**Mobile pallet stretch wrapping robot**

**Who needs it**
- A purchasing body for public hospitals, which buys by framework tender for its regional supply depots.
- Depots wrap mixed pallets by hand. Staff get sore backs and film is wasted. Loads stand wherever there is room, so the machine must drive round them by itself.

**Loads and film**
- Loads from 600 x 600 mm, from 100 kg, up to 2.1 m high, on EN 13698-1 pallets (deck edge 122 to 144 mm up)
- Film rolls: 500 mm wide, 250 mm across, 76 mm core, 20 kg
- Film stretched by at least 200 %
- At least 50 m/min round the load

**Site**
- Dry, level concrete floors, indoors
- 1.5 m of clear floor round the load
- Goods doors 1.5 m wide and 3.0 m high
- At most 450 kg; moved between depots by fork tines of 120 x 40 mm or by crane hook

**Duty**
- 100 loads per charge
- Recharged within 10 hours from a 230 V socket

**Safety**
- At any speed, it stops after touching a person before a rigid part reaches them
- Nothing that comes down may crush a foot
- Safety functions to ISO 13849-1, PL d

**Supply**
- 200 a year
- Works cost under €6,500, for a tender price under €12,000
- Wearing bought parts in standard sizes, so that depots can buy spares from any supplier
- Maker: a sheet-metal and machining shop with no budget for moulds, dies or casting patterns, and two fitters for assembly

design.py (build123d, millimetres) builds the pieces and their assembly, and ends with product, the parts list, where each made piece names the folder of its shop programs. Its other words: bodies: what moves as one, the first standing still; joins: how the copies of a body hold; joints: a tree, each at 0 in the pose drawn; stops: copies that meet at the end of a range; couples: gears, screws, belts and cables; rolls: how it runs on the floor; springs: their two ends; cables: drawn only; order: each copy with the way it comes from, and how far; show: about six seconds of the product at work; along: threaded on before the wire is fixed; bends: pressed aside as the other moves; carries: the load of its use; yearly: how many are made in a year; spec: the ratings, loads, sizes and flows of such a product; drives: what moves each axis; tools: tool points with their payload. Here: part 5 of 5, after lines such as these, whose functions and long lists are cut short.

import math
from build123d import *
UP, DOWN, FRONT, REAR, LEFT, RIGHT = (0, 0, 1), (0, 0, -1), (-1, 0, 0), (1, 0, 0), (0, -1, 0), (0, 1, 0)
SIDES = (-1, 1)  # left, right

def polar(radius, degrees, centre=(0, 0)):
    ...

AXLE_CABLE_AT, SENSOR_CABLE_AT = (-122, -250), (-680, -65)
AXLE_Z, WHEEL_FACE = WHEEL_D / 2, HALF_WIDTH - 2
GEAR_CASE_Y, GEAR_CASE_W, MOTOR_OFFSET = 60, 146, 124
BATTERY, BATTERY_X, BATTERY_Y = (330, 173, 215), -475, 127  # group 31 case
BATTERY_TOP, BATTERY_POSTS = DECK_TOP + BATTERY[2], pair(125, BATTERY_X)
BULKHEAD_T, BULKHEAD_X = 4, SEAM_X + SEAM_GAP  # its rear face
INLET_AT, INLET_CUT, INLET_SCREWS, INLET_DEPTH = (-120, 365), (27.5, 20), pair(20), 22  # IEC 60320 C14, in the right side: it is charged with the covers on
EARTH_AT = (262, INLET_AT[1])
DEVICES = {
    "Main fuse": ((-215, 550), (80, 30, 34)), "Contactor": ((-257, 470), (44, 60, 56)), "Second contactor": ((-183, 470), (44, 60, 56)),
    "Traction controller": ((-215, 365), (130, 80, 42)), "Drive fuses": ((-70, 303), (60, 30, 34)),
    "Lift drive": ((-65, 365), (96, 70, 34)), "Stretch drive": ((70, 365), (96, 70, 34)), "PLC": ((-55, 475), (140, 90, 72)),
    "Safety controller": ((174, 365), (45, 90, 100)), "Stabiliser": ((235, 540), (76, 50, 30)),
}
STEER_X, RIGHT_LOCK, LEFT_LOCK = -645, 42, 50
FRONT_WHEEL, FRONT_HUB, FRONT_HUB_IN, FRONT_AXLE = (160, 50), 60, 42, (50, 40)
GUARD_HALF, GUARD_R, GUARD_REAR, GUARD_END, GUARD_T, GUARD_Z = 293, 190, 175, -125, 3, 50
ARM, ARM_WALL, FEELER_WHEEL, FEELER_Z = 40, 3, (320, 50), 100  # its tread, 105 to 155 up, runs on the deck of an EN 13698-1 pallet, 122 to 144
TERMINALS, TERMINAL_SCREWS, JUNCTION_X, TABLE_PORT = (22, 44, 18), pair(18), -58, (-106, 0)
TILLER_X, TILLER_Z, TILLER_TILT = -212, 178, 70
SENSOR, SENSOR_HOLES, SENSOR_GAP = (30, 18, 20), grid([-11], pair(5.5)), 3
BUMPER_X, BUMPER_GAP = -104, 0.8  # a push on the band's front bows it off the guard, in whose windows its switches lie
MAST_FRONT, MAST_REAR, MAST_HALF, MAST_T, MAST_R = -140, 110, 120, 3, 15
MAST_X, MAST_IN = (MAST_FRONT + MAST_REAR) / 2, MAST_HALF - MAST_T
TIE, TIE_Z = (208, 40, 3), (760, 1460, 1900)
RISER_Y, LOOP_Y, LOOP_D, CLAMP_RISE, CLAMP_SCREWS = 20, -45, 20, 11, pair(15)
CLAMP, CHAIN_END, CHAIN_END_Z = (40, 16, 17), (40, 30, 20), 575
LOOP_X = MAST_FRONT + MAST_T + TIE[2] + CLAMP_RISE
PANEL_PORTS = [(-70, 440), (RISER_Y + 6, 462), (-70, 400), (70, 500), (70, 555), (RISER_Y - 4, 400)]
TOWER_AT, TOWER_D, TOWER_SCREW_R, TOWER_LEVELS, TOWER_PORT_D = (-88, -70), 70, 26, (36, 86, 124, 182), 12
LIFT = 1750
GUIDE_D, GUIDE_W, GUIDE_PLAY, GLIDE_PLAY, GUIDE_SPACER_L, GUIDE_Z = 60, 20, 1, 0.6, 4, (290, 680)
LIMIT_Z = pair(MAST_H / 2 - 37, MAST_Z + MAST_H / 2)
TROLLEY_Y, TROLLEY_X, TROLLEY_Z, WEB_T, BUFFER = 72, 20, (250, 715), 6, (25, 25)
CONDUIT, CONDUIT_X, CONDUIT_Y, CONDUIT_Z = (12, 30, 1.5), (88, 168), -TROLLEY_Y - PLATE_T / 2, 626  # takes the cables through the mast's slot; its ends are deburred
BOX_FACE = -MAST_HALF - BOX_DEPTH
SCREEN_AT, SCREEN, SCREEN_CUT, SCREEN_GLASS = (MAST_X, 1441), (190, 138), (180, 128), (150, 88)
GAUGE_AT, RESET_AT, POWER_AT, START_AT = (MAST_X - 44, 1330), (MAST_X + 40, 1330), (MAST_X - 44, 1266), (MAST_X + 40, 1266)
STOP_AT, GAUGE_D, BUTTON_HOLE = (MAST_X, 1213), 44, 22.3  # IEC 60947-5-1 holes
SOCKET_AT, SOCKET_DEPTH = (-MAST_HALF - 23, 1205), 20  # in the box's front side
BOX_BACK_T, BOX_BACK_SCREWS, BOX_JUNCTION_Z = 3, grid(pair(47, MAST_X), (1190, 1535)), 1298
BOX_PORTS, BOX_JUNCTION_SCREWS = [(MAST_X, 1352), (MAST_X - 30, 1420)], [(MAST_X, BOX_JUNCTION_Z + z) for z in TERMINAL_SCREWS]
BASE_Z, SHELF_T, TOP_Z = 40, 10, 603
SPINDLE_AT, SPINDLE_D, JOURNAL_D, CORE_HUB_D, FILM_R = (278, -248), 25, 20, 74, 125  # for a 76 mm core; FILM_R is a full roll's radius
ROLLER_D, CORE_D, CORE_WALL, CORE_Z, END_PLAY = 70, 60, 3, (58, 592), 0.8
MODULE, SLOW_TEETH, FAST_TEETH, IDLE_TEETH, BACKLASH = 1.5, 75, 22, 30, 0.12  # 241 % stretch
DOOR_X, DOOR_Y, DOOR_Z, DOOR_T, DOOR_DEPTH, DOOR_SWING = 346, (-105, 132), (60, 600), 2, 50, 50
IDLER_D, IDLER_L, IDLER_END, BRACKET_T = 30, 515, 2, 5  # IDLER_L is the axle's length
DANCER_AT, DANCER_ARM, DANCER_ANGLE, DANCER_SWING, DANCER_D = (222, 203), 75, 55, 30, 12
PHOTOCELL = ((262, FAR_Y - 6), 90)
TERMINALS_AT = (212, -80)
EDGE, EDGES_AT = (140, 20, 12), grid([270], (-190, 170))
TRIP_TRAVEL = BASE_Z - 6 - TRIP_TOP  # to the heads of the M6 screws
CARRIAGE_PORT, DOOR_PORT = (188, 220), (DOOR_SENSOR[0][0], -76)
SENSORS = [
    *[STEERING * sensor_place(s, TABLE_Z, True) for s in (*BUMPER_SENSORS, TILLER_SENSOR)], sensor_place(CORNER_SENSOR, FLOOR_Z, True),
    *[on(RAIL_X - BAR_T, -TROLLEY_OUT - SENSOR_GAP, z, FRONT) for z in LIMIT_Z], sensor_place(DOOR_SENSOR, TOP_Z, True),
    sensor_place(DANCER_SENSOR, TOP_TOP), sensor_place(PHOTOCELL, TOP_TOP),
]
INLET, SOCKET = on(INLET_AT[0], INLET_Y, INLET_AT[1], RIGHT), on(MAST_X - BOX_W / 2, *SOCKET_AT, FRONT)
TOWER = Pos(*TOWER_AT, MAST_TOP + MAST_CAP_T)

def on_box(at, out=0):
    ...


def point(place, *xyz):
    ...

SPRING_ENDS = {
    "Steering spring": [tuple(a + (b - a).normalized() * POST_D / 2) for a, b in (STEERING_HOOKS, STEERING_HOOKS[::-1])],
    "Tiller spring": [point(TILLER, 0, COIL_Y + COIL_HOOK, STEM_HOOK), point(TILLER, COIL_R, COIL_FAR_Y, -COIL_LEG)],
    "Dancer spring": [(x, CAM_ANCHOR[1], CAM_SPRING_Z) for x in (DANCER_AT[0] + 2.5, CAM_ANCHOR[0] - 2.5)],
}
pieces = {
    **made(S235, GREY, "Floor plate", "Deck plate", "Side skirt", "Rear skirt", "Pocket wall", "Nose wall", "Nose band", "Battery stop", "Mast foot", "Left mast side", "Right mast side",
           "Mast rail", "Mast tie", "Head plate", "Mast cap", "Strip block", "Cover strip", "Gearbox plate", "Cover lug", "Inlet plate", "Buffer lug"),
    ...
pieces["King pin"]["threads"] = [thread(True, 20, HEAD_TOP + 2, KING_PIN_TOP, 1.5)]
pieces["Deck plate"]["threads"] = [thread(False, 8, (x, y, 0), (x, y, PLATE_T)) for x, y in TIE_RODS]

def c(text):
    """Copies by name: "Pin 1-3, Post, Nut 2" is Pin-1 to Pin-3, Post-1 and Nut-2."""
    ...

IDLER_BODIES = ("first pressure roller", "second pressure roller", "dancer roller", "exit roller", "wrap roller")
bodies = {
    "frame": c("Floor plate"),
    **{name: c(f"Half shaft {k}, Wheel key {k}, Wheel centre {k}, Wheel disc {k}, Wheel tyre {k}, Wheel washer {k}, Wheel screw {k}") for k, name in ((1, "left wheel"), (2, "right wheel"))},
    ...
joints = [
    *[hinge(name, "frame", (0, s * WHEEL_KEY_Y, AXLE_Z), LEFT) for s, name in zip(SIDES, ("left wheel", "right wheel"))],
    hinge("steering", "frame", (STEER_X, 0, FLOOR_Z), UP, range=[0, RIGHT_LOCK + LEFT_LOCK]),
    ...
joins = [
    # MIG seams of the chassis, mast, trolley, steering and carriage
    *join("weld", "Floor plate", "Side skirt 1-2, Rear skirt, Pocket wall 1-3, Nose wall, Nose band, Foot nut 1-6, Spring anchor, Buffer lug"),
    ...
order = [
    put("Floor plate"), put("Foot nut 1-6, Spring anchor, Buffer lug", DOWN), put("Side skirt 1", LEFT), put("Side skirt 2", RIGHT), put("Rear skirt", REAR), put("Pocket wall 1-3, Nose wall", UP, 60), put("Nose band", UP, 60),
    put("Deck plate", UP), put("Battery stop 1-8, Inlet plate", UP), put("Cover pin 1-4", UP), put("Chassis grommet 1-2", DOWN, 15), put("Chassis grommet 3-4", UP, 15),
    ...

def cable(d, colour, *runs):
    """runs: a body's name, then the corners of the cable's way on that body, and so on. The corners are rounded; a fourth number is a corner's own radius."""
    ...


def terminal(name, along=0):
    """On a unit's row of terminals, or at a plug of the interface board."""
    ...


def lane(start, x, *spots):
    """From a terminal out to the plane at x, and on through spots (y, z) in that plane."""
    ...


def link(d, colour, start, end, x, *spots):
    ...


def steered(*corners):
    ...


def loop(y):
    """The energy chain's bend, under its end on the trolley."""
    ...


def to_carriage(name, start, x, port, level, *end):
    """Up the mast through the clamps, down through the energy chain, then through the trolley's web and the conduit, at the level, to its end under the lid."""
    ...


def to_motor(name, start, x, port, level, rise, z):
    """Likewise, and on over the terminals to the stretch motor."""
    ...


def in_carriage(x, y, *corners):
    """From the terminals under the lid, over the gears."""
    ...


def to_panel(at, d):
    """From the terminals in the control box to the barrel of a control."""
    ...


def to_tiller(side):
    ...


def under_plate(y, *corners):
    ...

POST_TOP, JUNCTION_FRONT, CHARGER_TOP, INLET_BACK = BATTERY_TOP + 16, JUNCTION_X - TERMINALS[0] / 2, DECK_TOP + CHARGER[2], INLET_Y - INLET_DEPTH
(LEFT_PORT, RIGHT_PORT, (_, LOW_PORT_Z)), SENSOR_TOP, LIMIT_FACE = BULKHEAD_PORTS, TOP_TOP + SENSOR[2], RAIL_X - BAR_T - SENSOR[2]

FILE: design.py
# Supply rails
#   mains, 100-240 V, 4 A: inlet to the fused charger, 3 x 1 mm2 with earth; the chassis has its own earth wire, to a stud on a bare spot of the bulkhead
#   battery, 24 V, 80 A: two 12 V 110 Ah blocks in series, 16 mm2, through the 80 A fuse; the charger feeds it with 15 A through the 20 A fuse
#   power, 24 V, 80 A: through both contactors to the traction controller, and on in 10 mm2 to the drive fuses: 20 A and 2 x 2.5 mm2 for the lift, 30 A and 2 x 4 mm2 for the stretch drive
#   control, 24 V, 4 A: from the 7.5 A fuse and the stabiliser, which the selector switches on, through the interface board to the PLC, safety controller, screen, tower and sensors
#   gauge, battery voltage, 1 A: from its own fuse ahead of the contactors and the stabiliser, 2 x 0.75 mm2
# Loads and inputs
#   traction motor, 18 A, 46 A peak: traction controller, 2 x 6 mm2; its brake and encoder: the same controller, 6 x 0.5 mm2
#   lift motor, 11 A, 20 A peak: lift drive, 2 x 2.5 mm2; its brake and encoder: the same drive, 6 x 0.5 mm2
#   stretch motor, 18 A, 30 A peak: stretch drive, 3 x 2.5 mm2; its Hall sensors: the same drive, 5 x 0.25 mm2; both in the energy chain, with the carriage cable
#   emergency stop (two break contacts on test pulses), bumper and door switches (two OSSD each), safety edges (break contacts on a test pulse) and charger interlock: through the board
#     to the safety controller; its two outputs hold one contactor each and read back their mirror contacts; when they drop, all drives are dead and both brakes close
#   after a trip of the bumper or the trip plate, and only while reset is held, the safety controller mutes that input for 3 s, and the PLC only backs away or lifts, at creep speed
#   tiller buttons and tiller switch: steering cable, through the board to the PLC; start, halt and reset: panel cable, likewise; service socket: to the screen
cables = [
    cable(7, "red", "frame", *[(BATTERY_POSTS[0], s * BATTERY_Y, POST_TOP + rise) for s, rise in ((-1, 0), (-1, 35), (1, 35), (1, 0))]),
    cable(7, "red", "frame", (BATTERY_POSTS[1], -BATTERY_Y, POST_TOP), (BATTERY_POSTS[1], *LEFT_PORT), *lane(terminal("Main fuse", 26), -225, LEFT_PORT)[::-1]),
    cable(7, "black", "frame", (BATTERY_POSTS[1], BATTERY_Y, POST_TOP), (BATTERY_POSTS[1], *RIGHT_PORT),
          *lane(terminal("Traction controller", 50), -205, (-165, 495), (RIGHT_PORT[0], 495), RIGHT_PORT)[::-1]),
    link(7, "red", terminal("Main fuse", -28), terminal("Contactor", -11), -205),
    link(7, "red", terminal("Contactor", 11), terminal("Second contactor", 11), -195),
    link(7, "red", terminal("Second contactor", -11), terminal("Traction controller", 0), -212),
    link(6, "red", terminal("Traction controller", 26), terminal("Drive fuses", -21), -230),
    link(6, "black", terminal("Traction controller", 34), terminal("Drive fuses", -13), -220),
    link(7, "grey", terminal("Drive fuses", 4), terminal("Lift drive", -36), -232),
    link(8, "grey", terminal("Drive fuses", 19), terminal("Stretch drive", -36), -228),
    link(3, "red", terminal("Main fuse", -14), terminal("Stabiliser", -26), -240, (-229, 574), (209, 574)),
    link(3, "black", terminal("Traction controller", 57), terminal("Stabiliser", -16), -238, (-158, 290), (219, 290)),
    link(5, "grey", terminal("Stabiliser", 16), terminal("supply"), -240),
    link(7, "grey", terminal("signals"), terminal("PLC", 58), -192),
    link(8, "grey", terminal("safety"), terminal("Safety controller", 10), -164),
    link(4, "grey", terminal("PLC", 52), terminal("Safety controller", 1), -172),
    *[link(4, "grey", terminal("Safety controller", along), terminal(name), -180, (DEVICES["Safety controller"][0][0] + along, z), (DEVICES[name][0][0], z))
      for name, along, z in (("Contactor", -6, 535), ("Second contactor", -12, 530))],
    link(4, "grey", terminal("PLC", -60), terminal("Traction controller", 16), -190),
    link(4, "grey", terminal("PLC", -50), terminal("Lift drive", -22), -200),
    link(4, "grey", terminal("PLC", 46), terminal("Stretch drive", -22), -200),
    cable(7, "black", "frame", *[(INLET_AT[0] + 4, y, z) for y, z in ((INLET_BACK, INLET_AT[1]), (211, INLET_AT[1]), (211, CHARGER_TOP))]),
    cable(3, "green", "frame", (INLET_AT[0] - 8, INLET_BACK, INLET_AT[1]), (INLET_AT[0] - 8, *EARTH_AT), (BULKHEAD_X + 12, *EARTH_AT)),
    *[cable(4, colour, "frame", *lane(end, x, (end[1], z), (211, z)), (x, 211, CHARGER_TOP))
      for colour, end, x, z in (("red", terminal("Main fuse", 14), -168, 575), ("black", terminal("Traction controller", 40), -156, 375), ("grey", terminal("charger"), -190, 525))],

    cable(9, "black", "frame", *lane(terminal("Traction controller", -35), AXLE_CABLE_AT[0] - 4, (AXLE_CABLE_AT[1], AXLE_Z)), (AXLE_CABLE_AT[0] - 4, GEAR_CASE_Y - 264, AXLE_Z)),
    cable(5, "grey", "frame", *lane(terminal("Traction controller", -50), AXLE_CABLE_AT[0] + 5, (AXLE_CABLE_AT[1], 285), (AXLE_CABLE_AT[1], 160)), (AXLE_CABLE_AT[0] + 5, GEAR_CASE_Y - 250, 160)),
    cable(8, "black", "frame", *lane(terminal("Lift drive", 20), -180, PANEL_PORTS[3]), (-53, *PANEL_PORTS[3])),
    cable(5, "grey", "frame", *lane(terminal("Lift drive", 6), -167, PANEL_PORTS[4]), (-51, *PANEL_PORTS[4])),

    cable(4, "grey", "frame", *lane(terminal("PLC", -40), -180, (-75, 400)), (-110, -75, 400), (-110, -75, LIMIT_Z[0]), (-60, -106, LIMIT_Z[0]), (LIMIT_FACE, -106, LIMIT_Z[0])),
    cable(4, "grey", "frame", *lane(terminal("PLC", -28), -168, (-65, 400)), (-118, -65, 400), (-118, -78, LIMIT_Z[1]), (-60, -106, LIMIT_Z[1]), (LIMIT_FACE, -106, LIMIT_Z[1])),
    cable(4, "grey", "frame", *lane(terminal("PLC", -34), -192, (-70, 400)), (*TOWER_AT, 400), point(TOWER, 0, 0, TOWER_LEVELS[0] + 10)),
    cable(6, "grey", "frame", terminal("PLC", -19), (BOX_PORTS[1][0], -74, 440), (BOX_PORTS[1][0], -85, BOX_PORTS[1][1]), (BOX_PORTS[1][0], BOX_FACE + 30, BOX_PORTS[1][1])),
    cable(7, "grey", "frame", *lane(terminal("panel"), -174, (-66, 440)), (MAST_X, -66, 440), (MAST_X, -85, BOX_PORTS[0][1]), (MAST_X, -170, BOX_PORTS[0][1]), (MAST_X, -170, BOX_JUNCTION_Z),
          (MAST_X, -MAST_HALF - BOX_BACK_T - TERMINALS[2], BOX_JUNCTION_Z)),
    *[to_panel(at, 22) for at in (RESET_AT, POWER_AT, START_AT, STOP_AT)],
    cable(4, "red", "frame", *lane(terminal("Main fuse"), -186, (-70, 395)), *[(MAST_X - 6, y, z) for y, z in ((-70, 395), (-85, BOX_PORTS[0][1]), (-160, BOX_PORTS[0][1]))],
          point(on_box(GAUGE_AT), *polar(GAUGE_D / 2, 30), BOX_FACE + 160)),
    cable(3, "grey", "frame", point(SOCKET, 0, 0, -SOCKET_DEPTH), (MAST_X - 84, *SOCKET_AT), (MAST_X - 84, -160, SCREEN_AT[1] - SCREEN_CUT[1] / 2 + 0.5)),

    cable(LOOP_D, "black", "frame", (LOOP_X, LOOP_Y, TIE_Z[1] - CHAIN_END[1] / 2), "carriage", *loop(LOOP_Y), (TROLLEY_X - CLAMP_RISE, LOOP_Y, CHAIN_END_Z - CHAIN_END[1] / 2)),
    to_motor("power", terminal("Stretch drive", 10), -190, 1, CONDUIT_Z + 2, 186, 685), to_motor("hall", terminal("Stretch drive", 22), -202, 5, CONDUIT_Z + 10, 180, 700),
    to_carriage("signals", terminal("carriage"), -182, 5, CONDUIT_Z - 8, (TERMINALS_AT[0] - TERMINALS[0] / 2, CONDUIT_Y, CONDUIT_Z - 8)),
    in_carriage(217, -70, (217, 150, 670), (271, DANCER_AT[1], 670), (271, DANCER_AT[1], SENSOR_TOP)),
    in_carriage(207, -70, (207, 190, 670), (PHOTOCELL[0][0], 250, 670), (PHOTOCELL[0][0], 250, SENSOR_TOP)),
    cable(4, "grey", "carriage", (*DOOR_PORT, TOP_Z), (*DOOR_PORT, 628), (TERMINALS_AT[0] + TERMINALS[0] / 2, -70, 628)),
    in_carriage(212, -68, (190, -20, 670), (*CARRIAGE_PORT, 670), (*CARRIAGE_PORT, BASE_Z - 3), (215, EDGES_AT[1][1] + EDGE[1] / 2, BASE_Z - 3)),
    cable(4, "grey", "carriage", *[(x + 20, y - s * EDGE[1] / 2, BASE_Z - 3) for s, (x, y) in zip(SIDES, EDGES_AT)]),

    cable(7, "black", "frame", *lane(terminal("steering"), -215, (125, LOW_PORT_Z), (3, LOW_PORT_Z)), (-330, 3, LOW_PORT_Z), (STEER_X, 0, 335), "steering",
          *steered((0, 0, 152), (JUNCTION_X + TERMINALS[0] / 2, 0, 152))),
    cable(4, "grey", "frame", *lane(terminal("PLC", 34), -205, (-21, 350), (-5, LOW_PORT_Z)), (-330, -5, LOW_PORT_Z), (-650, -28, LOW_PORT_Z), (*SENSOR_CABLE_AT, LOW_PORT_Z), (*SENSOR_CABLE_AT, 194),
          *[point(SENSORS[3], -SENSOR[0] - back, 0, 13) for back in (12, 0)]),
    under_plate(5, (BUMPER_X, 230), (BUMPER_X, GUARD_HALF - BUMPER_GAP - SENSOR[0])),
    under_plate(-5, (-100, -60), (-76, -108), (-32, -150), (BUMPER_X, -240), (BUMPER_X, BUMPER_GAP + SENSOR[0] - GUARD_HALF)),
    under_plate(0, (-160, -56), (TILLER_X + SENSOR[1] / 2, -56)),
    to_tiller(-2), to_tiller(2),
]


def wrapping(run, height, dancer):
    """The joints after a run along the pallet, over which as much film has been paid out."""
    rolled, drawn = lambda length, d: round(math.degrees(2 * length / d)), run * FAST_TEETH / SLOW_TEETH
    return {"roll": run, "lift": height, "dancer": dancer, "stretch motor": rolled(-run, ROLLER_D), "feeler wheel": rolled(-run, FEELER_WHEEL[0]),
            **{f"{side} front wheel": rolled(run, FRONT_WHEEL[0]) for side in ("left", "right")}, **{f"guide wheel {k}": (-1) ** k * rolled(height, GUIDE_D) for k in range(1, 5)},
            **{name: rolled(-run, IDLER_D) for name in IDLER_BODIES}, "first pressure roller": rolled(-drawn, IDLER_D), "exit roller": rolled(run, IDLER_D),
            **{f"{end} hub": rolled(drawn, CORE_HUB_D) for end in ("lower", "upper")}}


product = {
    "name": "Self-propelled pallet stretch wrapping robot",
    "yearly": 200,
    "pieces": pieces,
    "bodies": bodies,
    "joins": joins,
    "joints": joints,
    "stops": [{"joint": joint, "at": at, "between": c(copies)} for joint, at, copies in (
        ("steering", 0, "Feeler arm, Steering buffer"), ("steering", RIGHT_LOCK + LEFT_LOCK, "Stop post, Steering stop"),
        ("tiller", 0, "Tiller stem, Steering plate"), ("tiller", TILLER_TILT, "Tiller stem, Stop pin"), ("lift", 0, "Buffer 1, Mast foot"), ("lift", LIFT, "Buffer 2, Mast cap"),
        ("door", 0, "Door, Door pin 4"), ("door", DOOR_SWING, "Door, Door pin 4"), ("dancer", 0, "Dancer cam, Cam stop 1"), ("dancer", DANCER_SWING, "Dancer cam, Cam stop 2"),
        ("trip plate", 0, "Trip nut 1, Base plate"), ("trip plate", TRIP_TRAVEL, "Trip plate, Stay screw 1"))],
    "bends": [[edge, "Trip plate-1"] for edge in c("Safety edge 1-2")],
    "couples": [
        {"follows": "lift sprocket", "drive": "lift", "between": c("Attachment link, Drive sprocket"), "belt": "Lift chain-1"},
        {"follows": "lift idler", "drive": "lift sprocket", "between": c("Idler sprocket, Drive sprocket"), "belt": "Lift chain-1"},
        {"follows": "slow roller", "drive": "stretch motor", "ratio": -FAST_TEETH / SLOW_TEETH, "between": c("Slow gear, Pinion 2")},
        {"follows": "idle gear", "drive": "slow roller", "ratio": -SLOW_TEETH / IDLE_TEETH, "between": c("Idle gear, Slow gear")},
        {"follows": "fast roller", "drive": "idle gear", "ratio": -IDLE_TEETH / FAST_TEETH, "between": c("Pinion 1, Idle gear")},
    ],
    "springs": [{"copy": f"{name}-1", "from": [moving, list(SPRING_ENDS[name][0])], "to": [fixed, list(SPRING_ENDS[name][1])]}
                for name, moving, fixed in (("Steering spring", "steering", "frame"), ("Tiller spring", "tiller", "steering"), ("Dancer spring", "dancer", "carriage"))],
    "rolls": {"along": FRONT, "wheels": [["left wheel", "Wheel tyre-1"], ["right wheel", "Wheel tyre-2"]]},

    "drives": [
        # 350 W at 2000 rpm through 26:1 at 92 % is 40 N m; 77 rpm at the wheels is 60 m/min, and unloaded on a full battery it reaches 72 at most
        # At full lock these are 1.4 and 2.0 m/s2, and it tips at 2.6
        # The 6 N m brake gives 3.1 m/s2, what the tyres hold: it stops in 220 mm from 60 m/min and in 295 from 72; at the locks the front runs 1.35 and 1.56 times as far
        # One motor turns both wheels through the differential; each is listed with half its torque
        *[{"joint": name, "by": c(f"Axle case, Half shaft {k}"), "rated": 20, "peak": 50, "speed": 460, "brake": True} for k, name in ((1, "left wheel"), (2, "right wheel"))],
        # 200 W through the 100:1 worm at 45 % is 30 N m on the sprocket, at 28 rpm; it comes down its last 100 mm at 1.4 m/min
        {"joint": "lift", "by": c("Lift gearmotor, Lift shaft"), "rated": 980, "peak": 1600, "speed": 85, "brake": True},
        # 350 W through 10:1 at 94 % is 7.5 N m at 420 rpm: 92 m/min of film, with 290 N between the rollers
        {"joint": "stretch motor", "by": c("Stretch gearmotor, Stretch shaft"), "rated": 7.5, "peak": 12.5, "speed": 2520},
    ],
    "tools": [{"on": "Film spindle-1", "at": [*SPINDLE_AT, 320], "payload_kg": 20}],
    "carries": [{"on": ["Lower hub-1"], "newtons": 200}],
    "cables": cables,
    "order": order,
    "show": [
        {"move": {"tiller": 40, "steering": RIGHT_LOCK}, "seconds": 0.8},
        {"move": {"tiller": 0}, "seconds": 0.5},
        {"move": wrapping(500, LIFT, 20), "seconds": 2.4},
        {"move": wrapping(1000, 0, 8), "seconds": 2.4},
        {"move": {"steering": 0, "dancer": 0}, "seconds": 0.6},
    ],
    "spec": {
        "grams": 380000,
        "volts": 24,
        "loads": [{"on": "Pressure tube-2", "newtons": 400, "way": REAR}, {"joint": "tiller", "newtons": 300}],  # both runs of the stretched film; a hand
    },
}
